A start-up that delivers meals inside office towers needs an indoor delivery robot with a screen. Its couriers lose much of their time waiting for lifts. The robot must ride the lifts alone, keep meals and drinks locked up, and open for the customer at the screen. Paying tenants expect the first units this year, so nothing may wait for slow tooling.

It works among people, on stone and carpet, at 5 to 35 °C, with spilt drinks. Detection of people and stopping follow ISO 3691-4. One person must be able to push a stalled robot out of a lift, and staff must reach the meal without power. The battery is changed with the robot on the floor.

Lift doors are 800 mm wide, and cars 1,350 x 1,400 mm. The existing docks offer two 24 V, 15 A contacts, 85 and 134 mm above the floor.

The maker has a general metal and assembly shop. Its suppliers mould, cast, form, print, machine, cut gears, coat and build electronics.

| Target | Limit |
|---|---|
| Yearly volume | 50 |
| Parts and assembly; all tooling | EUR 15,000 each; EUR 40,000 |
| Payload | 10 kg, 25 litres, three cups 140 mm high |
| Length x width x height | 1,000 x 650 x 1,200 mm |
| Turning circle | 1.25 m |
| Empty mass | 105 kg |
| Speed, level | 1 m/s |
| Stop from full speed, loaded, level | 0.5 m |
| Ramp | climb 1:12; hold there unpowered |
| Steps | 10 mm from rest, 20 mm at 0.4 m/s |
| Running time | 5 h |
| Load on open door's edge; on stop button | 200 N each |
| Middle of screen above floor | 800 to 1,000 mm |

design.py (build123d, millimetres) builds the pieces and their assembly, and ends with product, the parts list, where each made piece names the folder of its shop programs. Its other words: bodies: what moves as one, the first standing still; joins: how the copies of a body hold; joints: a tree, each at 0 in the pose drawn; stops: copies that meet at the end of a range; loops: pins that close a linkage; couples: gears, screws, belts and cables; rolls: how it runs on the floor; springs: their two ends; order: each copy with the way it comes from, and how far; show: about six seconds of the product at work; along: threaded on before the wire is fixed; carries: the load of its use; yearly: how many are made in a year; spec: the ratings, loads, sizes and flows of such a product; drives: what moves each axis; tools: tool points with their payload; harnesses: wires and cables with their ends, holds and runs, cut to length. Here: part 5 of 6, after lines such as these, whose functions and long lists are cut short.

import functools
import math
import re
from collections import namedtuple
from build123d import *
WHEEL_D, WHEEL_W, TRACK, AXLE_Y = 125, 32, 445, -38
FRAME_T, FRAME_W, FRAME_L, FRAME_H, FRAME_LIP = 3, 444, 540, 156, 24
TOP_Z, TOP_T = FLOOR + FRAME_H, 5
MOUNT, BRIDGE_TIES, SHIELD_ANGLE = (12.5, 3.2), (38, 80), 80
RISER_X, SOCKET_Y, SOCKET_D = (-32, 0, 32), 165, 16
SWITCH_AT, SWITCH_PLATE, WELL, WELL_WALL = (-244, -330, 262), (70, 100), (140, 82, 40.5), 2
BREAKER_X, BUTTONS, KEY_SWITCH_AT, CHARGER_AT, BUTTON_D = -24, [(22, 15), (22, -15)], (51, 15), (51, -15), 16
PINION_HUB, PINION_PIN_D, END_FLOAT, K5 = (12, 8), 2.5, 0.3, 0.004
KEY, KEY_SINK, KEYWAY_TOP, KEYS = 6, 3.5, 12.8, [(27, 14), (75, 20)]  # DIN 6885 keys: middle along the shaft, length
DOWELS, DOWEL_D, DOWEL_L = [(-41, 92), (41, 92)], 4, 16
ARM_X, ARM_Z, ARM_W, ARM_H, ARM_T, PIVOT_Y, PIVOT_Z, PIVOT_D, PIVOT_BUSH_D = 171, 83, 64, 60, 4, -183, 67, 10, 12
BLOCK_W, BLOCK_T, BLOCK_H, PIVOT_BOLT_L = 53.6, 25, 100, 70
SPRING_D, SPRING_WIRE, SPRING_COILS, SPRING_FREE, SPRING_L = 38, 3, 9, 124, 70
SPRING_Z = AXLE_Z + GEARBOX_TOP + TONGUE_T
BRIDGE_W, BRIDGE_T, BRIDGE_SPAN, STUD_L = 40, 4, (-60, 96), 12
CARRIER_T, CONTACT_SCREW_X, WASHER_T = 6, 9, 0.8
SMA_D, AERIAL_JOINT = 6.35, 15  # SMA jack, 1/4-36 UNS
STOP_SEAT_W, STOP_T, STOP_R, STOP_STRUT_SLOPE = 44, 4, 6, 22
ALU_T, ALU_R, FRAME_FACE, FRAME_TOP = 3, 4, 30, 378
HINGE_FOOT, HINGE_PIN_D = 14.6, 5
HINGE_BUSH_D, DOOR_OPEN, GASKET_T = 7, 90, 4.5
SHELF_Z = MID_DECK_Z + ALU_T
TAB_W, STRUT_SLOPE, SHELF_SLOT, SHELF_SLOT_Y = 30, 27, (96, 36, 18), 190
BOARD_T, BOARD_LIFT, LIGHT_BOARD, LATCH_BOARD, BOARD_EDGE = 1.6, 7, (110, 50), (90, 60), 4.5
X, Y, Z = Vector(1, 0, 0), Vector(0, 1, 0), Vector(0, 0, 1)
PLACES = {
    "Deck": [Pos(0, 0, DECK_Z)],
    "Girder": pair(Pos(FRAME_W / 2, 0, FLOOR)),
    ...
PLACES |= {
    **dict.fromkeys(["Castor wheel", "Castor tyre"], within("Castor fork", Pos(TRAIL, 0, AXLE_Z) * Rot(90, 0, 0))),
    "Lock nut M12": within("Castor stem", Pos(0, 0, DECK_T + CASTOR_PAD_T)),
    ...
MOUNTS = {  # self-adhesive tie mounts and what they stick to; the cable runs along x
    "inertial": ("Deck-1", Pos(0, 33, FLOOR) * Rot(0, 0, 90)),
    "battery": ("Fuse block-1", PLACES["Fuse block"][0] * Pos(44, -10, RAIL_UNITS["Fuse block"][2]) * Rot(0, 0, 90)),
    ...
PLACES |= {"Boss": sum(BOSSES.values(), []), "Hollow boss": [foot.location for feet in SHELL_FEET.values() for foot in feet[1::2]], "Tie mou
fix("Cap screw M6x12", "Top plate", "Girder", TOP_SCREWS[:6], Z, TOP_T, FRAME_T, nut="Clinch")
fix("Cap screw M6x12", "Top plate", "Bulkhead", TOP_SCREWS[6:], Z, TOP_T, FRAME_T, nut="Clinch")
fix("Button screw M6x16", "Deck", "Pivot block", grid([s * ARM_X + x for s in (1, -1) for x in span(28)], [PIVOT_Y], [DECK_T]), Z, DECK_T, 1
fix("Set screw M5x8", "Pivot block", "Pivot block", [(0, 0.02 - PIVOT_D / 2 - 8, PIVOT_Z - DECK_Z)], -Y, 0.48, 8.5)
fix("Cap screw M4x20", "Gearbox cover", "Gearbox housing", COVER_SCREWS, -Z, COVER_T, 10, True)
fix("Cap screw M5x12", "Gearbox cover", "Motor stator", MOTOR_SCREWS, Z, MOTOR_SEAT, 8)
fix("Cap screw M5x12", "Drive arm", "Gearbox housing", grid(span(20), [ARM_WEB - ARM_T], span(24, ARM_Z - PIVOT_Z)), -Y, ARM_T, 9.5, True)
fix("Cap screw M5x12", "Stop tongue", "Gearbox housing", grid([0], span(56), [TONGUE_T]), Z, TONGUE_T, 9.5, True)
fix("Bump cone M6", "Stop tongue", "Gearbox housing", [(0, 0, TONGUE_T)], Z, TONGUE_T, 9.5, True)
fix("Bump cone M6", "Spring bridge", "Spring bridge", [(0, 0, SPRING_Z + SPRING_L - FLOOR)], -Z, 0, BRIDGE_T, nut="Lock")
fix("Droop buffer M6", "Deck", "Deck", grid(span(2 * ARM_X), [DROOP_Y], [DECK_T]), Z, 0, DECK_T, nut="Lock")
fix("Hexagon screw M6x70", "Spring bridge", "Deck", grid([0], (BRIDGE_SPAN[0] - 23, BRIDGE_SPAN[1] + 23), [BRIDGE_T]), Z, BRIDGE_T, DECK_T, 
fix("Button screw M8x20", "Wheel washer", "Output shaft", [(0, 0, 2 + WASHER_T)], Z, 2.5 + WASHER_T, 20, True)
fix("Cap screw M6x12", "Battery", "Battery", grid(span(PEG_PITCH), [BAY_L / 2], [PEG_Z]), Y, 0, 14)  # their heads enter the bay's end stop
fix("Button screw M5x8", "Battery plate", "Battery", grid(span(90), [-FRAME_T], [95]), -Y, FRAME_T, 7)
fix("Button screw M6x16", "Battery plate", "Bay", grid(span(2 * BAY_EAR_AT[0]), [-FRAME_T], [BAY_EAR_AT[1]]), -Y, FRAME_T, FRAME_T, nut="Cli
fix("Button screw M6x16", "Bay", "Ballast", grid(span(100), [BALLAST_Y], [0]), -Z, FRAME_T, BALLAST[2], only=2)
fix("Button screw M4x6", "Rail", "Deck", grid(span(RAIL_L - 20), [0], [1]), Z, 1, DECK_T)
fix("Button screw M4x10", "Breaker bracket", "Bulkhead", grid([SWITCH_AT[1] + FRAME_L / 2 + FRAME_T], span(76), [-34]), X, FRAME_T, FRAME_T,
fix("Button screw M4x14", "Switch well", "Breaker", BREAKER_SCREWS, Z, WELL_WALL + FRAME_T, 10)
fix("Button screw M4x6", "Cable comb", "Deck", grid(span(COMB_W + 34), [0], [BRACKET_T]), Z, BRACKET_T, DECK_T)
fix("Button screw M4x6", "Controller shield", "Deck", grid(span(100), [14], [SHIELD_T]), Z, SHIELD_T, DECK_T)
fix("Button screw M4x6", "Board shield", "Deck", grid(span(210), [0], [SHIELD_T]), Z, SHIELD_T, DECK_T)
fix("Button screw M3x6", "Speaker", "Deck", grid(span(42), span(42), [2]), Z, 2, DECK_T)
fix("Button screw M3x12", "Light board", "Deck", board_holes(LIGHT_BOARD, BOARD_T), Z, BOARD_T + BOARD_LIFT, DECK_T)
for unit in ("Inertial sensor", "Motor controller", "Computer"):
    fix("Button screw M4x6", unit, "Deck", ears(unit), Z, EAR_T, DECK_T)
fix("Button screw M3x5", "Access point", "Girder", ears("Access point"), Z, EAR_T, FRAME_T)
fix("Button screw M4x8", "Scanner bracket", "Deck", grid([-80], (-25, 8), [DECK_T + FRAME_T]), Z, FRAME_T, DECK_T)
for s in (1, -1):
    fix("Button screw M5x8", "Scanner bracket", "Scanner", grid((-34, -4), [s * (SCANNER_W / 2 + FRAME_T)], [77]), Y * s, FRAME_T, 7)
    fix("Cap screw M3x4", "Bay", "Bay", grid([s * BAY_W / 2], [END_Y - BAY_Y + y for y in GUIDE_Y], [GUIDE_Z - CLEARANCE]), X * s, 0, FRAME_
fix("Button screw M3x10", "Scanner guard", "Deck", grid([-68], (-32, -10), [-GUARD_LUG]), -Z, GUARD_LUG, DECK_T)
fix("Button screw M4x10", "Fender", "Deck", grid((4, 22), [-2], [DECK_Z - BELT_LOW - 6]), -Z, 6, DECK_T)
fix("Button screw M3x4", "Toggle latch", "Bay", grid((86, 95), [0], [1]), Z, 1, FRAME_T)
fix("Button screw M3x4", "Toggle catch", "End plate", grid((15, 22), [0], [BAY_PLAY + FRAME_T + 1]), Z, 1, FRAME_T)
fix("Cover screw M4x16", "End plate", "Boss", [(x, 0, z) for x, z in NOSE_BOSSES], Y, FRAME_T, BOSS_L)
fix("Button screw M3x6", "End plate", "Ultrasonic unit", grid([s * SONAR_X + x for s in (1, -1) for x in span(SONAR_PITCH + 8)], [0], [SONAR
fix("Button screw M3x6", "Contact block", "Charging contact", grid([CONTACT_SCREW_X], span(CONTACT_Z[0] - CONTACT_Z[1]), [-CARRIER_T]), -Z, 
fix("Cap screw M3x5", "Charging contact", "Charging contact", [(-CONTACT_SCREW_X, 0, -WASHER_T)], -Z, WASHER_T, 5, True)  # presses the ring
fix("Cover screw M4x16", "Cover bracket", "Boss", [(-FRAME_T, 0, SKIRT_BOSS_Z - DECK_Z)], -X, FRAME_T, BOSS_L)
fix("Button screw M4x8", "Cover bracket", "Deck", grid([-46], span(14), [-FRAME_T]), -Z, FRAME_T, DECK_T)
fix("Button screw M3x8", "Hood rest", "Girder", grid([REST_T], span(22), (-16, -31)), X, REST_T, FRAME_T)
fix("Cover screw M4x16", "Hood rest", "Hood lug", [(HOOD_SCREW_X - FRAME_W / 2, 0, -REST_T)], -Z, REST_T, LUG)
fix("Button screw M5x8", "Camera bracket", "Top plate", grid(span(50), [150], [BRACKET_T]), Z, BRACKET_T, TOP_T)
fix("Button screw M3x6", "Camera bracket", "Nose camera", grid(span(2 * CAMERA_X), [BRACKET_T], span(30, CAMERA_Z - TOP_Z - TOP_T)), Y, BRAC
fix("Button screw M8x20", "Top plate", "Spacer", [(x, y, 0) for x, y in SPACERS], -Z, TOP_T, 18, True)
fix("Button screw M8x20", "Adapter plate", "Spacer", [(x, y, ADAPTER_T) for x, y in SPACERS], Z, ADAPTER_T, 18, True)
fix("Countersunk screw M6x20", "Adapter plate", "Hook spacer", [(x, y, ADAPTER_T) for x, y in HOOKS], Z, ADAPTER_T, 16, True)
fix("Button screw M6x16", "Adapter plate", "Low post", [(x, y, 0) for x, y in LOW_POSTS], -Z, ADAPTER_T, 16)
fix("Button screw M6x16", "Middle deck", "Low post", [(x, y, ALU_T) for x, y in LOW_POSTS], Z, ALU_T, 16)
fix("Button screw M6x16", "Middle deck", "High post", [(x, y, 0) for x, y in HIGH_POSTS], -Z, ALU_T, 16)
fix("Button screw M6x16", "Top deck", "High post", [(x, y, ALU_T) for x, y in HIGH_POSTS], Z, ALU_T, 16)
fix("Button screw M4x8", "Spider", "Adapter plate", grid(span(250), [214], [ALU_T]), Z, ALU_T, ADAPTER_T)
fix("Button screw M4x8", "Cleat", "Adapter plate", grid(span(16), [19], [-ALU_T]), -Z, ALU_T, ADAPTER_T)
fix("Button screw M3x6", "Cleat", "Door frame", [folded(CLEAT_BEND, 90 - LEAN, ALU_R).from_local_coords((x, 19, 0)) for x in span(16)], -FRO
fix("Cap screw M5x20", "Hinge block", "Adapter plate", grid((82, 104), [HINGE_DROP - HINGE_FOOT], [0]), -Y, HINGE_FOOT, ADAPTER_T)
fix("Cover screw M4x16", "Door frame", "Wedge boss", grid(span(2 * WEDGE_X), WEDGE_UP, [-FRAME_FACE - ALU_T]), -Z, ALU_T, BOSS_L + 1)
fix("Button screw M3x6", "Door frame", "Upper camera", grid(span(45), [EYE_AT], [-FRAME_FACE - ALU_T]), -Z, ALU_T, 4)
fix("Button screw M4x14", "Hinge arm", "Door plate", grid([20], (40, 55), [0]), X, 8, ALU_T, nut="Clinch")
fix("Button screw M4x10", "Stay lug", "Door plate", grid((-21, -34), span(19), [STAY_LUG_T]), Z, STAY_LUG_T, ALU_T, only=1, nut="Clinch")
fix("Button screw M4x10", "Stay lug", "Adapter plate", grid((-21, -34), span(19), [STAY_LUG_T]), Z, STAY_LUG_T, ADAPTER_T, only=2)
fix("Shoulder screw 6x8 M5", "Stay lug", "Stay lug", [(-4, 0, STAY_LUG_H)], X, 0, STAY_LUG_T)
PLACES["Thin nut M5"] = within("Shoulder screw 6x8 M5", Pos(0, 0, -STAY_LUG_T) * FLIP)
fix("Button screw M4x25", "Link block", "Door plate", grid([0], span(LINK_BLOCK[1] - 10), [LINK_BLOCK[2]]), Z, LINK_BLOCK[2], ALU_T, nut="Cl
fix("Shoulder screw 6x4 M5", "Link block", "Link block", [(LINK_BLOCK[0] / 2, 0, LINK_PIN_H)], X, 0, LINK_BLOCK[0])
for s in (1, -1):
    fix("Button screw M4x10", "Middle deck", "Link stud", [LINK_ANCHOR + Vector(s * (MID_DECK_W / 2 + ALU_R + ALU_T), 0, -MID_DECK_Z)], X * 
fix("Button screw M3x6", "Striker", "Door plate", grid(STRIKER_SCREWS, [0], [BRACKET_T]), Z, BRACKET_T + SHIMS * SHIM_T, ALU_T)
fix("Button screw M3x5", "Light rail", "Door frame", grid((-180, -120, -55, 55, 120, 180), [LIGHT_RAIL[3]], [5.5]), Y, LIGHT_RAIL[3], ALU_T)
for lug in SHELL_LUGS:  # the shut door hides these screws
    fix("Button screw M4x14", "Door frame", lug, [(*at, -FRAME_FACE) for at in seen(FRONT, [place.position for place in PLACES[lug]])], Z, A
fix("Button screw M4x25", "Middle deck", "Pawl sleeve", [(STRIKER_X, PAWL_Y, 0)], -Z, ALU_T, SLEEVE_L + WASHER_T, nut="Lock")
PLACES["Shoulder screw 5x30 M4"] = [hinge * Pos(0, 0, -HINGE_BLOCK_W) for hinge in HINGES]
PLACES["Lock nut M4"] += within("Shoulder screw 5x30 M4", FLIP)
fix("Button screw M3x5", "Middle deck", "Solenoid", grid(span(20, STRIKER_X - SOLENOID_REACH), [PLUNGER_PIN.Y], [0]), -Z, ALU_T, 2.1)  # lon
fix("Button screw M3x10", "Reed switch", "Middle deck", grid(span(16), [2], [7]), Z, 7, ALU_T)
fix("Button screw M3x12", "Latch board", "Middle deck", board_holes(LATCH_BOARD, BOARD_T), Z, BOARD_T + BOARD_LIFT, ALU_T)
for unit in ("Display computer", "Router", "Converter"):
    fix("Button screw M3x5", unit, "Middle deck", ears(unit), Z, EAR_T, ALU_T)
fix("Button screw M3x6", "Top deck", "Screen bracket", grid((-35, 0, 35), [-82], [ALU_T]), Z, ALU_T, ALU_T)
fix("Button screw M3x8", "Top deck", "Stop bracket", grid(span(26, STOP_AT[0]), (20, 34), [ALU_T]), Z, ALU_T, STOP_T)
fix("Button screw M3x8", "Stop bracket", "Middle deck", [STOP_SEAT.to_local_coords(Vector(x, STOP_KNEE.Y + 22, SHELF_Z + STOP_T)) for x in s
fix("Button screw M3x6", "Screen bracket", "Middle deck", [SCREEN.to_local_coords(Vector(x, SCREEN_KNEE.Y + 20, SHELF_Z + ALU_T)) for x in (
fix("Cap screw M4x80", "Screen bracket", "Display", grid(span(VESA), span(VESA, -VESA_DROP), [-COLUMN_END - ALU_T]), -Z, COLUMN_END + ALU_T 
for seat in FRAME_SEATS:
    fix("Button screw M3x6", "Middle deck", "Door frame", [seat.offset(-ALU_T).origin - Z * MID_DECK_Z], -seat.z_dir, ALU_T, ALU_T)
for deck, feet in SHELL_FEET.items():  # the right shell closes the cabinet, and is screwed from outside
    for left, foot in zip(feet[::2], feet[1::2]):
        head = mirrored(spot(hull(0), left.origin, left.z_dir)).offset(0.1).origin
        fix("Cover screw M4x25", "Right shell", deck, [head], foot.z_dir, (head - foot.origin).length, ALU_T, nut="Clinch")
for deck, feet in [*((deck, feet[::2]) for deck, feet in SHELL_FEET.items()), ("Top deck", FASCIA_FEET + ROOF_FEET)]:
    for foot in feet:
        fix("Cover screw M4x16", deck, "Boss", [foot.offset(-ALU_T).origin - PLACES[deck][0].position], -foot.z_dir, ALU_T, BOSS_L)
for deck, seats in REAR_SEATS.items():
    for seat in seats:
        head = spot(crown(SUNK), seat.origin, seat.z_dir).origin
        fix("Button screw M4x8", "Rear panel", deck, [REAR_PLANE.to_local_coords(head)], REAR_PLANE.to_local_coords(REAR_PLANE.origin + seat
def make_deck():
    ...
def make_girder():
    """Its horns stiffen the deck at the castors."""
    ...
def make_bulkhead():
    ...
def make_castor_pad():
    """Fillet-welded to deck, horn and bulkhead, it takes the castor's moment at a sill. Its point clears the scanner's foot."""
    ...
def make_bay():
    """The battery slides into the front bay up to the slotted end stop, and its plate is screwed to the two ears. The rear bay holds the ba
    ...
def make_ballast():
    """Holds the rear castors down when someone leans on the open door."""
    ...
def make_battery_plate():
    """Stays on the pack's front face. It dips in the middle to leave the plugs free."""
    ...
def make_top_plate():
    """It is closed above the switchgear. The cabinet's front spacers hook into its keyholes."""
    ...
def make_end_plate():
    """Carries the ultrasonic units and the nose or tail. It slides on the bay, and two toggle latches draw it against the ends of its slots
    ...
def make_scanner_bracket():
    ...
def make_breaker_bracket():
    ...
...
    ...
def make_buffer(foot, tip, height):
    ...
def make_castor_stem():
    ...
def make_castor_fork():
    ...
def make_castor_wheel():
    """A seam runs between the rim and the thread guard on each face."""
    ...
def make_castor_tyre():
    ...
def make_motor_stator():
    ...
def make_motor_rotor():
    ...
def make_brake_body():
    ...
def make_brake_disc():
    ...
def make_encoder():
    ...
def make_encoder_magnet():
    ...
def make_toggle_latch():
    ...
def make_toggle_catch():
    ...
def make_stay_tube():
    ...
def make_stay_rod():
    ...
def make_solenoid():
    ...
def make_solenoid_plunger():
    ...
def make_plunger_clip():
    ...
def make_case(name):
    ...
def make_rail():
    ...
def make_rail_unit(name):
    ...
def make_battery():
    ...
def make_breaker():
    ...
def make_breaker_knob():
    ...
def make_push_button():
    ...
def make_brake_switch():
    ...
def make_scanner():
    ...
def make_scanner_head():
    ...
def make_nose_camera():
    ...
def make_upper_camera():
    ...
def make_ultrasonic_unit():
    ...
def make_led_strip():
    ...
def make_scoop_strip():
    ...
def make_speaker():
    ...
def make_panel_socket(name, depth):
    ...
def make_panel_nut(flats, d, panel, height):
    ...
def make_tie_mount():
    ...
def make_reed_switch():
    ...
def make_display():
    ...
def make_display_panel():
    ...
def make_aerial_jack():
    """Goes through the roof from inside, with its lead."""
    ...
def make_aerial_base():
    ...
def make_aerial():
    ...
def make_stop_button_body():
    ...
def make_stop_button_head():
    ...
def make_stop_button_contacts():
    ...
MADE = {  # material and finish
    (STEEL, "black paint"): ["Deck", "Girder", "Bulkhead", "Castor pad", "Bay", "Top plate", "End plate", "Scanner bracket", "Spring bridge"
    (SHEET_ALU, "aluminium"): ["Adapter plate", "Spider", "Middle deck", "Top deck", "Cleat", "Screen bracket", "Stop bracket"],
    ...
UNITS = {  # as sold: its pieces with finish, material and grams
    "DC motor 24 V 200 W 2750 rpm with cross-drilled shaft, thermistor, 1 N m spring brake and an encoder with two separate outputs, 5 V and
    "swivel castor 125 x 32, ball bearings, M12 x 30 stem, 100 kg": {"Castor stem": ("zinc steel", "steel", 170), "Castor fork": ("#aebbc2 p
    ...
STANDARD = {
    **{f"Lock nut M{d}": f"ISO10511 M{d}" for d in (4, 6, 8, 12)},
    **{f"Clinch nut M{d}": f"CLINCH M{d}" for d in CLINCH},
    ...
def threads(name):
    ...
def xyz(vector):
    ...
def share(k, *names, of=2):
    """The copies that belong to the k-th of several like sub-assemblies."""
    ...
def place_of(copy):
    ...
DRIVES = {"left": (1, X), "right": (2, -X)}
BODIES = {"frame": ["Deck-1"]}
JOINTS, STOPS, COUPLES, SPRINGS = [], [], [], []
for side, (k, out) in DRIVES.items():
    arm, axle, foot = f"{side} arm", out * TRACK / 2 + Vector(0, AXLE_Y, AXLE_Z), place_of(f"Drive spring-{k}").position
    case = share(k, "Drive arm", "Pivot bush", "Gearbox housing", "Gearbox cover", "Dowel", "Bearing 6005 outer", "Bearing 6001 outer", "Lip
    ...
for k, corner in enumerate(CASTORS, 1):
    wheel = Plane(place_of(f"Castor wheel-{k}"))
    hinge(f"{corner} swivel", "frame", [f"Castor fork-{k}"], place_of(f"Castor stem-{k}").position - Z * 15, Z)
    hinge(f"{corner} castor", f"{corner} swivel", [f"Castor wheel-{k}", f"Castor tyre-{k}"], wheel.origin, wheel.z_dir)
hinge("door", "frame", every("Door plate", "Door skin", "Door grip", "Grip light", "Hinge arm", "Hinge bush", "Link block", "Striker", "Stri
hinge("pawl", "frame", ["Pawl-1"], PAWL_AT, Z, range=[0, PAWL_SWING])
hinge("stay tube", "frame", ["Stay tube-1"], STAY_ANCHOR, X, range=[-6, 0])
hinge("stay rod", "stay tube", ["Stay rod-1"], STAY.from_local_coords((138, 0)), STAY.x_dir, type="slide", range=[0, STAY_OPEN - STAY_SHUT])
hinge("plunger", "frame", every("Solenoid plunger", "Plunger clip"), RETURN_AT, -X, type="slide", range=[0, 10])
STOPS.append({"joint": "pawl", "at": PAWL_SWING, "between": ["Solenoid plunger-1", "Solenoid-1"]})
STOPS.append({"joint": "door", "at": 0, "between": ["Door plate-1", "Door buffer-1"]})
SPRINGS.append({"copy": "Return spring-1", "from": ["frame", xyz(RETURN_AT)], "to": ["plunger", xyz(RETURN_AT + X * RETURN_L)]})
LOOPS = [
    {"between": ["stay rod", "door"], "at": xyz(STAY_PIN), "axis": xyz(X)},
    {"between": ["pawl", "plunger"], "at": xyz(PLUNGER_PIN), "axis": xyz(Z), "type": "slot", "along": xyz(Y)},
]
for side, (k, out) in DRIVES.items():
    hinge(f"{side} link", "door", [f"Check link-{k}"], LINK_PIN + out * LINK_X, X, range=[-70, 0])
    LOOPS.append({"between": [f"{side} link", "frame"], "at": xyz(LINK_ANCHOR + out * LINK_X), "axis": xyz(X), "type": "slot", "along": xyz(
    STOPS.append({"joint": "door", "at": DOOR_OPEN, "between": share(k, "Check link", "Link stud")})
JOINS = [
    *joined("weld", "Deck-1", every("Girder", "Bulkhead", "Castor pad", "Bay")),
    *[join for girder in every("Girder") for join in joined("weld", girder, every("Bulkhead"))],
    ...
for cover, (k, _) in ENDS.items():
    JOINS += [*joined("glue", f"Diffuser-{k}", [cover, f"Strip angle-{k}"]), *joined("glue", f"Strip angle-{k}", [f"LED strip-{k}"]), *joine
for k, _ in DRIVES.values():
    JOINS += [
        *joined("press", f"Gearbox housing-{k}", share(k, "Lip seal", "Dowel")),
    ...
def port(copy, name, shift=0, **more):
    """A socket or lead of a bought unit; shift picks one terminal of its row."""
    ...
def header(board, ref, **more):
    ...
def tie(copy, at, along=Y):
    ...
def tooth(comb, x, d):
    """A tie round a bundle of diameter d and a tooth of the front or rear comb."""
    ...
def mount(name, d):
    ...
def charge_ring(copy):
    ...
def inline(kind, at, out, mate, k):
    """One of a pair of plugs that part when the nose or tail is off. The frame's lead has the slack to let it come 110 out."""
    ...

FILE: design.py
def pins(a, b, size, *wires, first=(1, 1)):
    """Wires (net, colour, amps) between following pins of two ends."""
    return [[net, f"{a}.{first[0] + k}", f"{b}.{first[1] + k}", f"{size} {colour}", amps] for k, (net, colour, amps) in enumerate(wires)]


def feed(amps, plus="+24V"):
    return (plus, "red", amps), ("GND", "black", amps)


def sonar(end, k):
    return ("+5V", "red", 0.02), (f"TRIG_{end}", "yellow", 0.01), (f"ECHO_{end}{k}", "white", 0.01), ("GND", "black", 0.02)


def pixels(side):
    return ("+24V_OUT", "orange", 0.13), (f"LED_{side}", "green", 0.01), ("GND", "black", 0.13)


def cable(kind, a="a", b="b"):
    return kind | {"from": a, "to": b}


def cores(*nets):
    return [[net, str(k), str(k), colour, amps] for k, (net, colour, amps) in enumerate(nets, 1)]


def covered(cover, *via):
    return {"via": list(via), "cover": cover}

def harness(name, ends, holds, *runs, after="@flank 2", **conductors):
    HARNESSES.append({"name": name, "after": after, "ends": ends, "holds": holds, "runs": list(runs)} | conductors)


def link(name, a, b, *via, **more):
    """A harness from one end to another, with its holds in turn."""
    holds = {f"t{k}": stop for k, stop in enumerate(via) if isinstance(stop, dict)}
    run = ["a", *[f"t{k}" if isinstance(stop, dict) else stop for k, stop in enumerate(via)], "b"]
    harness(name, {"a": a, "b": b}, holds, covered(more.pop("cover"), *run) if "cover" in more else run, **more)


HARNESSES, HEAVY, MOTOR_WIRE = [], "6 mm2 silicone", "2.5 mm2 silicone"
USB, PATCH, COAX = {"kind": "USB cable", "d": 4, "amps": 0.5}, {"kind": "Cat6", "d": 4}, {"kind": "coax", "d": 2.8}
SERIAL = {"kind": "USB cable, ready-made, with an FT232R bridge in its USB-A plug and 5 V GND, TX and RX at its other end", "d": 3, "amps": 0.02}
BMS = {"kind": "4x0.14 twisted pair cable", "d": 4, "cores": cores(("CAN_H", "white", 0.01), ("CAN_L", "black", 0.01), ("GND", "blue", 0.01))}
STOP_LOOP = ("STOP_A", "brown", 0.01), ("STOP_A_BACK", "white", 0.01), ("STOP_B", "blue", 0.01), ("STOP_B_BACK", "black", 0.01)
CABINET_FEED = ("+24V", "brown", 2), ("+24V", "white", 1.2), ("GND", "blue", 2), ("GND", "black", 1.2)
CHARGE_PLUG, END_PLUG, CHARGE_WIRE = (-4, -383, 155), (100, -330, 171), "2.5 mm2 silicone"
BRIDGE_EDGE, BRIDGE_TOP = ARM_X - BRIDGE_W / 2, SPRING_Z + SPRING_L + BRIDGE_T / 2


def scanner_cable(end):
    signals = [(f"{end}_{net}", colour, 0.01) for net, colour in (("OSSD1", "white"), ("OSSD2", "green"), ("FIELD1", "yellow"), ("FIELD2", "grey"), ("FIELD3", "pink"), ("FIELD4", "red"))]
    return cable({"kind": "8x0.14 screened cable", "d": 5.6, "cores": cores(("+24V", "brown", 0.2), ("GND", "blue", 0.2), *signals)})


def contactor(k):
    return (f"COIL{k}", "red", 0.2), ("GND", "black", 0.2), (f"MIRROR{k}", "white", 0.01), (f"MIRROR{k}_BACK", "grey", 0.01)


def motor_leads(side):
    return pins("a", "b", MOTOR_WIRE, (f"{side}_M1", "red", 10.5), (f"{side}_M2", "black", 10.5))


def encoder(side, rear, front, to_controller, to_plc):
    """One output and the motor's thermistor go to the controller; the other output goes to the PLC, which feeds it."""
    net, size = side.upper(), "AWG26 silicone"
    harness(
        f"{side.title()} encoder",
        {"encoder": port(f"Encoder-{DRIVES[side][0]}", "leads"), "controller": port("Motor controller-1", f"{side} sense", keyed=f"{side} label and lead length"), "plc": port("Safety PLC-1", f"{side} speed", keyed="coding pins")},
        {"rear": tooth("rear", rear, 4), "front": tooth("front", front, 3)},
        covered("twisted", "encoder", *to_controller, "controller"),
        covered("twisted", "encoder", *to_plc, "plc"),
        wires=[
            *pins("encoder", "controller", size, *feed(0.03, "+5V"), (f"{net}_A", "yellow", 0.01), (f"{net}_B", "green", 0.01), (f"{net}_HOT", "white", 0.01), (f"{net}_HOT_BACK", "grey", 0.01)),
            *pins("encoder", "plc", size, ("+24V", "brown", 0.03), ("GND", "blue", 0.03), (f"{net}_SAFE_A", "orange", 0.01), (f"{net}_SAFE_B", "violet", 0.01), first=(7, 1)),
        ],
    )


def brake_wires(side, k):
    """Each coil hangs on a safe output of the PLC, and on nothing else."""
    return pins("plc", side, "AWG26 silicone", (f"{side.upper()}_BRAKE", "orange", 0.3), ("GND", "blue", 0.3), first=(2 * k - 1, 1))


def riser(k, side="mouth"):
    return port(f"Deck socket-{k}", side, after={"mouth": "@cabinet", "below": "@lid"}[side], keyed=f"{'ABD'[k - 1]}-coded")


def end_loom(name, k, ref, *via):
    """The sensors and light of the nose or tail meet in one plug, and a loom leads from there to the light board."""
    net, turn = name.upper(), 180 * (k - 1)

    def at(*point):
        return xyz(Vector(point).rotate(Axis.Z, turn))

    harness(
        f"{name} sensors",
        {"plug": inline("Micro-Fit 2x6", at(*END_PLUG), at(1, 0, 0), f"{name} loom.b", k), "near": port(f"Ultrasonic unit-{2 * k - 1}", "plug"), "far": port(f"Ultrasonic unit-{2 * k}", "plug"), "strip": port(f"LED strip-{k}", "end")},
        {"angle": mount(f"angle {k}", 2.5), "first": mount(f"near {k}", 2.5), "second": mount(f"far {k}", 2.5)},
        ["plug", 22, "angle", 42, at(154, -338, 172), "strip"],
        ["plug", 75, at(122, -340, 162), at(131, -370, 162), "near"],
        ["plug", 88, at(116, -340, 162), at(112, -372, 162), "first", 186, at(0, -387, 163), "second", 58, at(-120, -376, 162), "far"],
        wires=pins("plug", "near", "AWG26", *sonar(net, 1)) + pins("plug", "far", "AWG26", *sonar(net, 2), first=(5, 1)) + pins("plug", "strip", "AWG26", *pixels(net), first=(9, 1)),
        after=f"@light {k}",
    )
    plug = inline("Micro-Fit 2x6", at(*END_PLUG), at(-1, 0, 0), f"{name} sensors.plug", k)
    link(f"{name} loom", header("Light", ref, keyed="lead length"), plug, *via, cover="braid", wires=pins("a", "b", "AWG26", *sonar(net, 1), *sonar(net, 2), *pixels(net)), after="Light board-1")


# Battery, charging and drive power
harness(
    "Battery lead",
    {"plug": port("Battery-1", "power"), "breaker": port("Breaker-1", "in"), "fuses": port("Fuse block-1", "in", 7)},
    {"deck": mount("battery lead", 5.5)},
    ["plug", 140, [-24, -330, 176], [-48, -322, 190], [-82, -318, 172], "deck", 150, [-185, -320, 185], "breaker"],
    ["plug", 140, [-8, -326, 185], [-28, -302, 208], [-49, -280, 206], "fuses"],
    wires=pins("plug", "breaker", HEAVY, ("BATTERY", "red", 28)) + pins("plug", "fuses", HEAVY, ("GND", "black", 28), first=(2, 1)),
)
link("Switched plus", port("Breaker-1", "out"), port("Fuse block-1", "in", -7), 140, [-185, -294, 185], mount("switched lead", 5.5), 100, [-76, -290, 182], wires=pins("a", "b", HEAVY, ("+24V", "red", 28)))
harness(
    "Charge contacts",
    {"plus": charge_ring("Charging contact-1"), "minus": charge_ring("Charging contact-2"), "plug": inline("XT60 2", CHARGE_PLUG, -X, "Charge lead.a", 1)},
    {"nose": mount("charge", 4) | {"after": "@contacts"}},
    ["plus", 48, [-32, -398, 147], "plug"],
    ["minus", 39, "nose", 75, [-40, -400, 142], [-36, -386, 155], "plug"],
    wires=pins("plus", "plug", CHARGE_WIRE, ("CHARGE", "red", 15)) + pins("minus", "plug", CHARGE_WIRE, ("GND", "black", 15), first=(1, 2)),
    after="Cap screw M3x5-1",
)
link("Charge lead", inline("XT60 2", CHARGE_PLUG, X, "Charge contacts.plug", 1), port("Fuse block-1", "charge"), 275, [45, -378, 142], [64, -358, 126], [42, -348, 114], [20, -342, 130], [17, -325, 170], [10, -290, 202], wires=pins("a", "b", CHARGE_WIRE, *feed(15, "CHARGE")), after="@switchgear")
link("Contactor feed", port("Fuse block-1", "drive"), port("Contactor-2", "rear"), 105, [-66, -204, 250], [-86, -193, 270], wires=pins("a", "b", HEAVY, ("DRIVE", "red", 21)))
link("Contactor bridge", port("Contactor-2", "front"), port("Contactor-1", "front"), 76, [-130, -229, 270], wires=pins("a", "b", HEAVY, ("DRIVE_LINK", "red", 21)))
harness(
    "Drive supply",
    {"plus": port("Contactor-1", "rear"), "minus": port("Fuse block-1", "return"), "controller": port("Motor controller-1", "supply")},
    {"front": tooth("front", -100, 11), "rear": tooth("rear", -100, 11)},
    ["plus", 140, [-140, -165, 266], [-112, -155, 235], "front", 130, "rear", 98, [-108, 52, 213], "controller"],
    ["minus", 110, [-78, -166, 240], [-97, -150, 222], "front"],
    wires=pins("plus", "controller", HEAVY, ("DRIVE_SAFE", "red", 21)) + pins("minus", "controller", HEAVY, ("GND", "black", 21), first=(1, 2)),
)
link("Left motor", port("Motor stator-1", "leads"), port("Motor controller-1", "left motor"), 180, [55, -38, 238], [0, -30, 240], tooth("rear", -20, 8), 92, [-26, 52, 212], wires=motor_leads("LEFT"))
link("Right motor", port("Motor stator-2", "leads"), port("Motor controller-1", "right motor"), 105, [-74, -40, 226], [-78, -12, 228], tooth("rear", -80, 8), 92, [-85, 52, 212], wires=motor_leads("RIGHT"))
encoder("left", -40, 80, [130, [5, -38, 186], [-35, -22, 200], "rear", 88], [142, [26, -42, 192], [72, -62, 210], "front", 45])
encoder("right", -60, 60, [145, [-26, -50, 200], [-55, -35, 220], "rear", 88], [155, [-14, -44, 188], [46, -70, 202], "front", 45])

# Auxiliary supply and safety circuit
harness(
    "Auxiliary supply and switches",
    {
        "fuses": port("Fuse block-1", "loads"), "computer": port("Computer-1", "supply"), "radio": port("Access point-1", "supply"), "lights": header("Light", "J1"), "cabinet": riser(1, "below"),
        "logic": port("Motor controller-1", "logic"), "plc": port("Safety PLC-1", "brakes", keyed="coding pins"), "left": port("Brake body-1", "leads"), "right": port("Brake body-2", "leads"),
        "reset": port("Push button-2", "plug", keyed="lead length"), "switch": port("Brake switch-1", "plug"),
    },
    {
        "front": tooth("front", -40, 9), "rear": tooth("rear", 0, 9), "fork": {"at": [-2, 95, 228], "along": xyz(Y)}, "deck": mount("lights", 3.1),
        "hub": {"at": [-40, -140, 219], "along": xyz(Y)}, "panel": {"at": [-178, -360, 222], "along": xyz(Z)}, **{name: mount(name, 5) for name in MOUNTS if name.startswith("switches")},
    },
    ["fuses", 80, [-38, -178, 246], "hub"],
    covered("braid", "hub", 35, "front", 136, "rear", 85, "fork"),
    ["fork", 100, [-10, 160, 208], "computer"],
    ["fork", 260, [15, 150, 238], [90, 198, 245], [155, 195, 280], "radio"],
    ["fork", 165, [-18, 160, 195], "deck", 85, [-38, 275, 195], "lights"],
    covered("sleeve", "fork", 110, [-16, 132, 228], [-31, 162, 236], "cabinet"),
    ["fork", 95, [4, 135, 205], "logic"],
    ["plc", 125, [0, -180, 260], [-28, -168, 232], "hub"],
    ["front", 145, [-10, -72, 200], [36, -50, 198], "left"],
    ["front", 120, [-48, -70, 214], [-42, -42, 200], "right"],
    ["reset", 50, "panel"],
    ["switch", 78, "panel"],
    covered("braid", "panel", 95, [-178, -345, 186], "switches front", 115, [-182, -268, 183], "switches side", 125, [-195, -158, 176], "switches rear", 130, [-85, -154, 180], [-50, -158, 208], "hub"),
    wires=[
        *pins("fuses", "cabinet", "AWG22", *CABINET_FEED),
        *[wire for pin, end, amps in ((5, "computer", 1.3), (7, "radio", 0.2), (9, "lights", 0.6), (11, "logic", 0.1)) for wire in pins("fuses", end, "AWG22", *feed(amps), first=(pin, 1))],
        *[wire for side, (k, _) in DRIVES.items() for wire in brake_wires(side, k)],
        *pins("plc", "switch", "AWG26 silicone", ("KEY_NO", "white", 0.01), ("KEY_NO_BACK", "grey", 0.01), ("KEY_NC", "violet", 0.01), ("KEY_NC_BACK", "brown", 0.01), first=(5, 1)),
        *pins("plc", "reset", "AWG26 silicone", ("RESET", "yellow", 0.01), ("RESET_BACK", "green", 0.01), first=(9, 1)),
    ],
)
link("PLC supply", port("Fuse block-1", "plc"), port("Safety PLC-1", "supply", keyed="coding pins"), 70, [40, -132, 189], wires=pins("a", "b", "AWG22", *feed(0.7), *feed(1)))
harness(
    "Contactor control",
    {"plc": port("Safety PLC-1", "coils"), **{f"k{k}": port(f"Contactor-{k}", "coil", keyed="coding pins") for k in (1, 2)}},
    {"fork": {"at": [-70, -255, 236], "along": xyz(X)}},
    covered("spiral", "plc", 120, [0, -235, 244], "fork"),
    ["fork", 55, [-100, -264, 230], "k2"],
    ["fork", 110, [-110, -272, 238], [-148, -268, 229], "k1"],
    wires=pins("plc", "k1", "AWG24", *contactor(1)) + pins("plc", "k2", "AWG24", *contactor(2), first=(5, 1)),
)
link("Front scanner", port("Safety PLC-1", "front scanner", keyed="coding pins"), port("Scanner-1", "system"), 125, [105, -296, 260], cables=[scanner_cable("FRONT")])
harness(
    "Rear scanner and run signal",
    {"a": port("Safety PLC-1", "rear scanner", keyed="coding pins"), "b": port("Scanner-2", "system"), "plc": port("Safety PLC-1", "run"), "controller": port("Motor controller-1", "run")},
    {"bridge": tie("Spring bridge-2", (4 - BRIDGE_EDGE, AXLE_Y + BRIDGE_TIES[1], BRIDGE_TOP)), "shield": mount("scanner", 5.6)},
    ["a", 335, [35, -95, 262], [-110, -45, 266], "bridge", 145, "shield", 175, "b"],
    covered("sleeve", "plc", 340, [35, -105, 252], [-112, -56, 262], "bridge", 185, [-180, 105, 232], [-192, 145, 192], "controller"),
    wires=pins("plc", "controller", "AWG24", ("RUN_A", "brown", 0.01), ("RUN_B", "white", 0.01), ("GND", "blue", 0.02)),
    cables=[scanner_cable("REAR")],
    after="@controller shield",
)
harness(
    "Stop loop and PLC network",
    {"plc": port("Safety PLC-1", "stop", keyed="coding pins"), "socket": riser(2, "below"), "a": port("Safety PLC-1", "net"), "b": port("Access point-1", "plc")},
    {"bridge": tie("Spring bridge-1", (BRIDGE_EDGE - 3.5, AXLE_Y + BRIDGE_TIES[0], BRIDGE_TOP))},
    ["a", 145, "bridge", 145, [138, 95, 265], "b"],
    covered("yellow sleeve", "plc", 165, "bridge", 265, [90, 55, 268], [15, 115, 248], [1, 152, 240], "socket"),
    wires=pins("plc", "socket", "AWG24", *STOP_LOOP),
    cables=[cable(PATCH)],
)

# Data
link("Front scanner data", port("Scanner-1", "net", keyed="D-coded"), port("Computer-1", "front scanner"), 170, [122, -270, 272], mount("front scan", 4), 215, [112, -120, 268], [102, -30, 222], tooth("rear", 100, 4), 80, cables=[cable(PATCH)])
link("Rear scanner data", port("Scanner-2", "net", keyed="D-coded"), port("Computer-1", "rear scanner"), 100, mount("rear scan 1", 4), 122, mount("rear scan 2", 4), 205, [115, 300, 275], [135, 305, 222], cables=[cable(PATCH)])
link("Right camera", port("Nose camera-2", "data"), port("Computer-1", "right camera"), 280, [-20, -260, 264], [-4, -190, 246], tooth("front", -20, 4), 136, tooth("rear", 20, 4), 80, cables=[cable(USB)])
link("Left camera", port("Nose camera-1", "data"), port("Computer-1", "left camera"), 275, [18, -260, 264], [5, -190, 245], tooth("front", 0, 4), 136, tooth("rear", 40, 4), 80, cables=[cable(USB)])
harness(
    "Battery control and charger socket",
    {
        "a": port("Battery-1", "data"), "b": port("Computer-1", "battery"), "button": port("Push button-1", "plug", keyed="lead length"),
        "socket": port("Charger socket-1", "leads"), "fuses": port("Fuse block-1", "charger", fitted_in_place=True),
    },
    {"block": mount("battery", 4), "front": tooth("front", 20, 4), "rear": tooth("rear", 60, 4), "panel": mount("panel", 6)},
    ["a", 190, [34, -322, 185], [30, -280, 220], "block", 115, "front", 136, "rear", 75, "b"],
    ["a", 290, [30, -331, 190], [0, -315, 235], [-65, -285, 280], "panel", 135, [-175, -320, 286], "button"],
    ["socket", 185, [-175, -378, 250], [-155, -320, 272], "panel", 165, [-60, -290, 265], [-26, -285, 222], "fuses"],
    wires=pins("a", "button", "AWG26 silicone", ("ON_OFF", "pink", 0.01), ("ON_OFF_BACK", "brown", 0.01), first=(4, 1)) + pins("socket", "fuses", "1.5 mm2", *feed(10, "CHARGER")),
    cables=[cable(BMS)],
)
link("Inertial sensor", port("Inertial sensor-1", "data"), port("Computer-1", "inertial"), 125, mount("inertial", 4), 70, cables=[cable(USB)])
link("Drive data", port("Motor controller-1", "data"), port("Computer-1", "drives"), 155, [-20, 48, 178], [35, 50, 180], cables=[cable(USB)])
link("Computer network", port("Computer-1", "net"), port("Access point-1", "computer"), 185, [113, 66, 230], [113, 100, 260], [135, 145, 265], cables=[cable(PATCH)])
link("Deck network", riser(3, "below"), port("Access point-1", "cabinet"), 165, [40, 167, 234], [65, 170, 230], [115, 174, 254], cables=[cable(PATCH)])

# Lights, ultrasonic units and speaker
end_loom("Nose", 1, "J3", 325, [-12, 270, 205], [20, 225, 226], [70, 110, 226], tooth("rear", 80, 5), 136, tooth("front", 40, 5), 105, mount("plc", 5), 265, [44, -268, 196], [46, -295, 236], [52, -322, 240], [58, -330, 195])
end_loom("Tail", 2, "J4", 190, [4, 332, 198], [10, 352, 222], [-25, 358, 236], [-52, 340, 195])
link("Left strip", port("LED strip-3", "end"), header("Light", "J5", keyed="lead length"), 115, [229, 262, 213], mount("corner left", 2), 115, [170, 268, 200], mount("rear left", 2), 125, [45, 258, 182], [27, 276, 192], wires=pins("a", "b", "AWG26", *pixels("LEFT")))
link("Right strip", port("LED strip-4", "start"), header("Light", "J6", keyed="lead length"), 115, [-229, 262, 213], mount("corner right", 2), 115, [-170, 268, 200], mount("rear right", 2), 100, [-70, 258, 182], [-56, 276, 192], wires=pins("a", "b", "AWG26", *pixels("RIGHT")))
link("Light data", port("Computer-1", "lights"), header("Light", "J2"), 59, [14, 280, 200], cables=[cable(SERIAL)])
link("Speaker", header("Light", "J7"), port("Speaker-1", "tags"), 55, [38, 312, 190], [42, 305, 178], wires=pins("a", "b", "AWG26", ("SPK+", "red", 0.2), ("SPK-", "black", 0.2)))

# Cabinet
harness(
    "Cabinet supply",
    {"base": riser(1), "converter": port("Converter-1", "in"), "latch": header("Latch", "J1", keyed="red housing")},
    {"liner": mount("riser 1", 4.3), "shelf": {"at": [RISER_X[0], 190, SHELF_Z], "along": xyz(Z)}, "rear": mount("shelf rear", 3.1), "middle": mount("shelf middle", 3.1)},
    covered("sleeve", "base", 200, "liner", 145, "shelf"),
    ["shelf", 85, [-45, 175, 668], "converter"],
    ["shelf", 295, [-15, 185, 682], [110, 165, 662], "rear", 150, "middle", 110, [198, -112, 680], "latch"],
    wires=[[net, f"base.{k}", to, f"AWG22 {colour}", amps] for k, ((net, colour, amps), to) in enumerate(zip(CABINET_FEED, ("converter.1", "latch.1", "converter.2", "latch.2")), 1)],
    after="@shelf",
)
link("Cabinet network", riser(3), port("Router-1", "base"), 200, mount("riser 3", 4), 180, [32, 192, 630], cables=[cable(PATCH)], after="@shelf")
link("Stop button", riser(2), port("Stop button contacts-1", "terminals"), 200, mount("riser 2", 4), 265, [0, 188, 640], mount("stop", 4), 245, [-80, 90, 825], wires=pins("a", "b", "AWG24", *STOP_LOOP), cover="yellow sleeve", after="Stop button contacts-1")
harness(
    "12 V supply",
    {"converter": port("Converter-1", "out"), "computer": port("Display computer-1", "supply"), "router": port("Router-1", "supply")},
    {},
    ["converter", 110, "computer"],
    ["converter", 115, [-30, 32, 660], "router"],
    wires=pins("converter", "computer", "AWG20", *feed(2.5, "+12V")) + pins("converter", "router", "AWG20", *feed(0.5, "+12V"), first=(3, 1)),
    after="@shelf",
)
link("Display network", port("Router-1", "net"), port("Display computer-1", "net"), 80, cables=[cable(PATCH)], after="@shelf")
link("Latch data", port("Display computer-1", "latch"), header("Latch", "J2"), 100, [138, -125, 684], cables=[cable(SERIAL)], after="@shelf")
link("Solenoid", port("Solenoid-1", "leads"), header("Latch", "J3", keyed="white housing"), 145, [112, -168, 664], [165, -198, 682], wires=pins("a", "b", "AWG24", ("COIL", "black", 1), ("+24V_OUT", "red", 1)), after="@shelf")
link("Reed switch", port("Reed switch-1", "leads"), header("Latch", "J4"), 150, [-135, -200, 648], mount("shelf right", 2), 184, mount("shelf left", 2), 100, [145, -180, 674], wires=pins("a", "b", "AWG26", ("SHUT", "white", 0.01), ("GND", "black", 0.01)), after="@shelf")
harness(
    "Door lights",
    {"board": header("Latch", "J5", fitted_in_place=True), "line": port("LED strip-5", "back"), "scoop": port("Scoop strip-1", "back")},
    {},
    covered("sleeve", "line", 180, [112, -275, 676], [172, -210, 690], "board"),
    ["line", 40, "scoop"],
    wires=pins("line", "board", "AWG26", *pixels("DOOR")) + pins("line", "scoop", "AWG26", *pixels("SCOOP"), first=(4, 1)),
    after="@shelf",
)
link("Upper camera", port("Upper camera-1", "data"), port("Display computer-1", "camera"), 175, [-20, -268, 690], [-55, -262, 682], [-68, -235, 672], [-48, -200, 662], cables=[cable(USB)], after="@shelf")
link("Display", port("Display-1", "data"), port("Display computer-1", "display"), 215, [0, -222, 855], [0, -200, 825], [0, -228, 775], mount("screen", 4), 120, [0, -225, 675], cables=[cable(USB | {"amps": 1.5})], after="@screen")
link("Front aerial", port("Aerial jack-1", "leads"), port("Router-1", "main"), 295, [62, 22, 920], cables=[cable(COAX)], after="@roof")
link("Rear aerial", port("Aerial jack-2", "leads"), port("Router-1", "second"), 270, cables=[cable(COAX)], after="@roof")


def copies(name, piece):
    return [place * piece for place in PLACES[name]]


if __name__ == "__main__":
    assembly = Compound(children=[
        *copies("Deck", make_deck()),  # Deck
        *copies("Girder", make_girder()),  # Girder
        *copies("Bulkhead", make_bulkhead()),  # Bulkhead
        *copies("Castor pad", make_castor_pad()),  # Castor pad
        *copies("Bay", make_bay()),  # Bay
        *copies("Top plate", make_top_plate()),  # Top plate
        *copies("Castor stem", make_castor_stem()),  # Castor stem
        *copies("Castor fork", make_castor_fork()),  # Castor fork
        *copies("Pivot block", make_pivot_block()),  # Pivot block
        *copies("Drive arm", make_drive_arm()),  # Drive arm
        *copies("Pivot bolt", make_shoulder_screw(PIVOT_D, PIVOT_BOLT_L, 8)),  # Pivot bolt
        *copies("Gearbox housing", make_gearbox_housing()),  # Gearbox housing
        *copies("Gearbox cover", make_gearbox_cover()),  # Gearbox cover
        *copies("Output shaft", make_output_shaft()),  # Output shaft
        *copies("Output gear", make_output_gear()),  # Output gear
        *copies("Layshaft", make_layshaft()),  # Layshaft
        *copies("Lay gear", make_lay_gear()),  # Lay gear
        *copies("Motor rotor", make_motor_rotor()),  # Motor rotor
        *copies("Motor pinion", make_motor_pinion()),  # Motor pinion
        *copies("Bearing 6005 inner", make_bearing_ring("6005", outer=False)),  # Bearing 6005 inner
        *copies("Bearing 6005 outer", make_bearing_ring("6005", outer=True)),  # Bearing 6005 outer
        *copies("Bearing 6001 inner", make_bearing_ring("6001", outer=False)),  # Bearing 6001 inner
        *copies("Bearing 6001 outer", make_bearing_ring("6001", outer=True)),  # Bearing 6001 outer
        *copies("Bearing 608 inner", make_bearing_ring("608", outer=False)),  # Bearing 608 inner
        *copies("Bearing 608 outer", make_bearing_ring("608", outer=True)),  # Bearing 608 outer
        *copies("Lip seal", make_lip_seal()),  # Lip seal
        *copies("Motor stator", make_motor_stator()),  # Motor stator
        *copies("Brake body", make_brake_body()),  # Brake body
        *copies("Brake disc", make_brake_disc()),  # Brake disc
        *copies("Encoder", make_encoder()),  # Encoder
        *copies("Encoder magnet", make_encoder_magnet()),  # Encoder magnet
        *copies("Wheel hub", make_wheel_hub()),  # Wheel hub
        *copies("Tread", make_tread()),  # Tread
        *copies("Wheel washer", make_tube(24, 8.4, 2)),  # Wheel washer
        *copies("Stop tongue", make_stop_tongue()),  # Stop tongue
        *copies("Drive spring", make_drive_spring()),  # Drive spring
        *copies("Spring bridge", make_spring_bridge()),  # Spring bridge
        *copies("Battery", make_battery()),  # Battery
        *copies("Battery plate", make_battery_plate()),  # Battery plate
        *copies("Ballast", make_ballast()),  # Ballast
        *copies("Breaker bracket", make_breaker_bracket()),  # Breaker bracket
        *copies("Rail", make_rail()),  # Rail
        *copies("Cable comb", make_cable_comb()),  # Cable comb
        *copies("Inertial sensor", make_case("Inertial sensor")),  # Inertial sensor
        *copies("Motor controller", make_case("Motor controller")),  # Motor controller
        *copies("Controller shield", make_controller_shield()),  # Controller shield
        *copies("Computer", make_case("Computer")),  # Computer
        *copies("Access point", make_case("Access point")),  # Access point
        *copies("Light board", make_light_board()),  # Light board
        *copies("Speaker", make_speaker()),  # Speaker
        *copies("Board shield", make_board_shield()),  # Board shield
        *copies("Camera bracket", make_camera_bracket()),  # Camera bracket
        *copies("Nose camera", make_nose_camera()),  # Nose camera
        *copies("Deck socket", make_panel_socket("Deck socket", 24)),  # Deck socket
        *copies("Deck socket nut", make_panel_nut(20, SOCKET_D, TOP_T, 4)),  # Deck socket nut
        *copies("Scanner", make_scanner()),  # Scanner
        *copies("Scanner head", make_scanner_head()),  # Scanner head
        *copies("Scanner bracket", make_scanner_bracket()),  # Scanner bracket
        *copies("Scanner guard", make_scanner_guard()),  # Scanner guard
        *copies("Fender", make_fender()),  # Fender
        *copies("End plate", make_end_plate()),  # End plate
        *copies("Nose", make_nose()),  # Nose
        *copies("Tail", make_tail()),  # Tail
        *copies("Diffuser", make_diffuser()),  # Diffuser
        *copies("Contact block", make_contact_block()),  # Contact block
        *copies("Charging contact", make_charging_contact()),  # Charging contact
        *copies("Ultrasonic unit", make_ultrasonic_unit()),  # Ultrasonic unit
        *copies("Toggle latch", make_toggle_latch()),  # Toggle latch
        *copies("Toggle catch", make_toggle_catch()),  # Toggle catch
        *copies("Side cover", make_side_cover()),  # Side cover
        *copies("Cover bracket", make_cover_bracket()),  # Cover bracket
        *copies("Hood rest", make_hood_rest()),  # Hood rest
        *copies("Hood lug", make_hood_lug()),  # Hood lug
        *copies("Hood", make_hood()),  # Hood
        *copies("Left shell", make_left_shell()),  # Left shell
        *copies("Right shell", make_right_shell()),  # Right shell
        *copies("Camera bezel", make_camera_bezel()),  # Camera bezel
        *copies("Camera mask", make_camera_mask()),  # Camera mask
        *copies("LED strip", make_led_strip()),  # LED strip
        *copies("Strip angle", make_strip_angle()),  # Strip angle
        *copies("Scoop strip", make_scoop_strip()),  # Scoop strip
        *copies("Spacer", make_spacer()),  # Spacer
        *copies("Hook spacer", make_hook_spacer()),  # Hook spacer
        *copies("Adapter plate", make_adapter_plate()),  # Adapter plate
        *copies("Spider", make_spider()),  # Spider
        *copies("Liner", make_liner()),  # Liner
        *copies("Spill tray", make_spill_tray()),  # Spill tray
        *copies("Low post", make_post("Low post")),  # Low post
        *copies("High post", make_post("High post")),  # High post
        *copies("Middle deck", make_middle_deck()),  # Middle deck
        *copies("Top deck", make_top_deck()),  # Top deck
        *copies("Stop bracket", make_stop_bracket()),  # Stop bracket
        *copies("Cleat", make_cleat()),  # Cleat
        *copies("Door frame", make_door_frame()),  # Door frame
        *copies("Gasket", make_gasket()),  # Gasket
        *copies("Door skin", make_door_skin()),  # Door skin
        *copies("Door plate", make_door_plate()),  # Door plate
        *copies("Door grip", make_door_grip()),  # Door grip
        *copies("Grip light", make_grip_light()),  # Grip light

        *copies("Light line", make_light_line()),  # Light line
        *copies("Light rail", make_light_rail()),  # Light rail
        *copies("Door buffer", make_round(10, (-3, 0))),  # Door buffer
        *copies("Wedge boss", make_wedge_boss()),  # Wedge boss
        *copies("Rim lug", make_shell_lug("Rim lug")),  # Rim lug
        *copies("Chin lug", make_shell_lug("Chin lug")),  # Chin lug
        *copies("Hinge block", make_hinge_block()),  # Hinge block
        *copies("Hinge arm", make_hinge_arm()),  # Hinge arm
        *copies("Hinge bush", make_bush(HINGE_PIN_D, HINGE_BUSH_D, 5, 11)),  # Hinge bush
        *copies("Stay lug", make_stay_lug()),  # Stay lug
        *copies("Stay tube", make_stay_tube()),  # Stay tube
        *copies("Stay rod", make_stay_rod()),  # Stay rod
        *copies("Check link", make_check_link()),  # Check link
        *copies("Link block", make_link_block()),  # Link block
        *copies("Link stud", make_link_stud()),  # Link stud
        *copies("Striker", make_striker()),  # Striker
        *copies("Striker shim", make_striker_shim()),  # Striker shim
        *copies("Door magnet", make_round(20, (0, 5))),  # Door magnet
        *copies("Reed switch", make_reed_switch()),  # Reed switch
        *copies("Pawl", make_pawl()),  # Pawl
        *copies("Pawl sleeve", make_pawl_sleeve()),  # Pawl sleeve
        *copies("Solenoid", make_solenoid()),  # Solenoid
        *copies("Solenoid plunger", make_solenoid_plunger()),  # Solenoid plunger
        *copies("Return spring", make_return_spring()),  # Return spring
        *copies("Plunger clip", make_plunger_clip()),  # Plunger clip
        *copies("Cable bush", make_bush(6, 8, ALU_T + 1, 11)),  # Cable bush
        *copies("Deck edging", make_deck_edging()),  # Deck edging
        *copies("Shelf edging", make_edging(SHELF_SLOT, ALU_T)),  # Shelf edging
        *copies("Upper camera", make_upper_camera()),  # Upper camera
        *copies("Latch board", make_latch_board()),  # Latch board
        *copies("Display computer", make_case("Display computer")),  # Display computer
        *copies("Router", make_case("Router")),  # Router
        *copies("Converter", make_case("Converter")),  # Converter
        *copies("Fascia", make_fascia()),  # Fascia
        *copies("Upper panel", make_upper_panel()),  # Upper panel
        *copies("Roof", make_roof()),  # Roof
        *copies("Rear panel", make_rear_panel()),  # Rear panel
        *copies("Screen rim", make_screen_rim()),  # Screen rim
        *copies("Screen glass", make_screen_glass()),  # Screen glass
        *copies("Screen back", make_screen_back()),  # Screen back
        *copies("Screen bracket", make_screen_bracket()),  # Screen bracket
        *copies("Display", make_display()),  # Display
        *copies("Display panel", make_display_panel()),  # Display panel
        *copies("Aerial base", make_aerial_base()),  # Aerial base
        *copies("Aerial jack", make_aerial_jack()),  # Aerial jack
        *copies("Aerial nut", make_panel_nut(9, SMA_D, -2, 2)),  # Aerial nut
        *copies("Stop button body", make_stop_button_body()),  # Stop button body
        *copies("Stop button head", make_stop_button_head()),  # Stop button head
        *copies("Stop button nut", make_panel_nut(26, 22, STOP_T, 6)),  # Stop button nut
        *copies("Stop button contacts", make_stop_button_contacts()),  # Stop button contacts
        *copies("Castor wheel", make_castor_wheel()),  # Castor wheel
        *copies("Castor tyre", make_castor_tyre()),  # Castor tyre
        *copies("Lock nut M12", make_lock_nut(12)),  # Lock nut M12
        *copies("Lock nut M8", make_lock_nut(8)),  # Lock nut M8
        *copies("Pivot bush", make_bush(PIVOT_D, PIVOT_BUSH_D, 7, 18)),  # Pivot bush
        *copies("Spring pin", make_tube(PINION_PIN_D, 1.5, PINION_HUB[0])),  # Spring pin
        *copies("Lock washer", make_tube(13, 8.4, WASHER_T)),  # Lock washer
        *copies("Pawl washer", make_tube(9, 4.3, WASHER_T)),  # Pawl washer
        *copies("Dowel", make_round(DOWEL_D, (0, DOWEL_L))),  # Dowel
        *copies("Gear key", make_key(KEYS[0][1])),  # Gear key
        *copies("Hub key", make_key(KEYS[1][1])),  # Hub key
        *copies("Breaker", make_breaker()),  # Breaker
        *copies("Breaker knob", make_breaker_knob()),  # Breaker knob
        *copies("Switch well", make_switch_well()),  # Switch well
        *copies("Push button", make_push_button()),  # Push button
        *copies("Brake switch", make_brake_switch()),  # Brake switch
        *copies("Charger socket", make_panel_socket("Charger socket", 14)),  # Charger socket
        *copies("Switch nut", make_panel_nut(19, BUTTON_D, WELL_WALL + FRAME_T, 3)),  # Switch nut
        *copies("Contactor", make_rail_unit("Contactor")),  # Contactor
        *copies("Fuse block", make_rail_unit("Fuse block")),  # Fuse block
        *copies("Safety PLC", make_rail_unit("Safety PLC")),  # Safety PLC
        *copies("Board spacer", make_tube(6, 3.2, BOARD_LIFT)),  # Board spacer
        *copies("Cup shelf", make_cup_shelf()),  # Cup shelf
        *copies("Cup trim", make_cup_trim()),  # Cup trim
        *copies("Tray foot", make_round(10, (-3, 0))),  # Tray foot
        *copies("Aerial", make_aerial()),  # Aerial
        *copies("Boss", make_boss()),  # Boss
        *copies("Hollow boss", make_hollow_boss()),  # Hollow boss
        *copies("Tie mount", make_tie_mount()),  # Tie mount
        *copies("Clinch nut M6", make_clinch_nut(6)),  # Clinch nut M6
        *copies("Cap screw M6x12", make_cap_screw(6, 12)),  # Cap screw M6x12
        *copies("Hexagon screw M6x70", make_hexagon_screw(6, 70)),  # Hexagon screw M6x70
        *copies("Button screw M6x16", make_button_screw(6, 16)),  # Button screw M6x16
        *copies("Set screw M5x8", make_set_screw(5, 8)),  # Set screw M5x8
        *copies("Cap screw M4x20", make_cap_screw(4, 20)),  # Cap screw M4x20
        *copies("Cap screw M5x12", make_cap_screw(5, 12)),  # Cap screw M5x12
        *copies("Bump cone M6", make_buffer(30, 20, 28.5)),  # Bump cone M6
        *copies("Lock nut M6", make_lock_nut(6)),  # Lock nut M6
        *copies("Droop buffer M6", make_buffer(20, 19, 6)),  # Droop buffer M6
        *copies("Button screw M4x8", make_button_screw(4, 8)),  # Button screw M4x8
        *copies("Button screw M8x20", make_button_screw(8, 20)),  # Button screw M8x20
        *copies("Button screw M5x8", make_button_screw(5, 8)),  # Button screw M5x8
        *copies("Button screw M4x6", make_button_screw(4, 6)),  # Button screw M4x6
        *copies("Button screw M4x10", make_button_screw(4, 10)),  # Button screw M4x10
        *copies("Button screw M3x6", make_button_screw(3, 6)),  # Button screw M3x6
        *copies("Button screw M3x12", make_button_screw(3, 12)),  # Button screw M3x12
        *copies("Button screw M3x5", make_button_screw(3, 5)),  # Button screw M3x5
        *copies("Button screw M3x8", make_button_screw(3, 8)),  # Button screw M3x8
        *copies("Button screw M3x10", make_button_screw(3, 10)),  # Button screw M3x10
        *copies("Button screw M3x4", make_button_screw(3, 4)),  # Button screw M3x4
        *copies("Cap screw M3x5", make_cap_screw(3, 5)),  # Cap screw M3x5
        *copies("Cap screw M5x20", make_cap_screw(5, 20)),  # Cap screw M5x20
        *copies("Clinch nut M4", make_clinch_nut(4)),  # Clinch nut M4
        *copies("Button screw M4x14", make_button_screw(4, 14)),  # Button screw M4x14
        *copies("Shoulder screw 6x8 M5", make_shoulder_screw(6, 8, 5)),  # Shoulder screw 6x8 M5
        *copies("Thin nut M5", make_thin_nut()),  # Thin nut M5
        *copies("Lock nut M4", make_lock_nut(4)),  # Lock nut M4
        *copies("Button screw M4x25", make_button_screw(4, 25)),  # Button screw M4x25
        *copies("Shoulder screw 5x30 M4", make_shoulder_screw(5, 30, 4)),  # Shoulder screw 5x30 M4
        *copies("Cap screw M4x80", make_cap_screw(4, 80)),  # Cap screw M4x80
        *copies("Cap screw M3x4", make_cap_screw(3, 4)),  # Cap screw M3x4
        *copies("Countersunk screw M6x20", make_countersunk_screw(6, 20)),  # Countersunk screw M6x20
        *copies("Shoulder screw 6x4 M5", make_shoulder_screw(6, 4, 5)),  # Shoulder screw 6x4 M5
        *copies("Cover screw M4x16", make_cover_screw(16)),  # Cover screw M4x16
        *copies("Cover screw M4x25", make_cover_screw(25)),  # Cover screw M4x25
    ])

product = {
    "name": "Lift-riding indoor delivery robot",
    "yearly": 50,
    "pieces": {
        **{name: {"folder": name.lower().replace(" ", "_"), "material": material, "finish": finish} for (material, finish), names in MADE.items() for name in names},
        **{name: {"bought": unit, "finish": finish, "material": material, "grams": grams} | threads(name) for unit, parts in UNITS.items() for name, (finish, material, grams) in parts.items()},
        **{name: {"bought": standard} for name, standard in STANDARD.items()},
    },
    "bodies": BODIES,
    "joins": JOINS,
    "joints": JOINTS,
    "stops": STOPS,
    "loops": LOOPS,
    "couples": COUPLES,
    "springs": SPRINGS,
    "rolls": {"along": [0, -1, 0], "wheels": [[f"{side} wheel", f"Tread-{k}"] for side, (k, _) in DRIVES.items()]},
    "drives": [{"joint": f"{side} wheel", "by": share(k, "Motor stator", "Motor rotor"), "rated": 10, "peak": 20, "speed": 1040, "brake": True} for side, (k, _) in DRIVES.items()],
    "tools": [{"on": "Spill tray-1", "at": xyz(place_of("Spill tray-1").position), "payload_kg": 10}],
    "carries": [{"on": ["Spill tray-1"], "newtons": 100}],
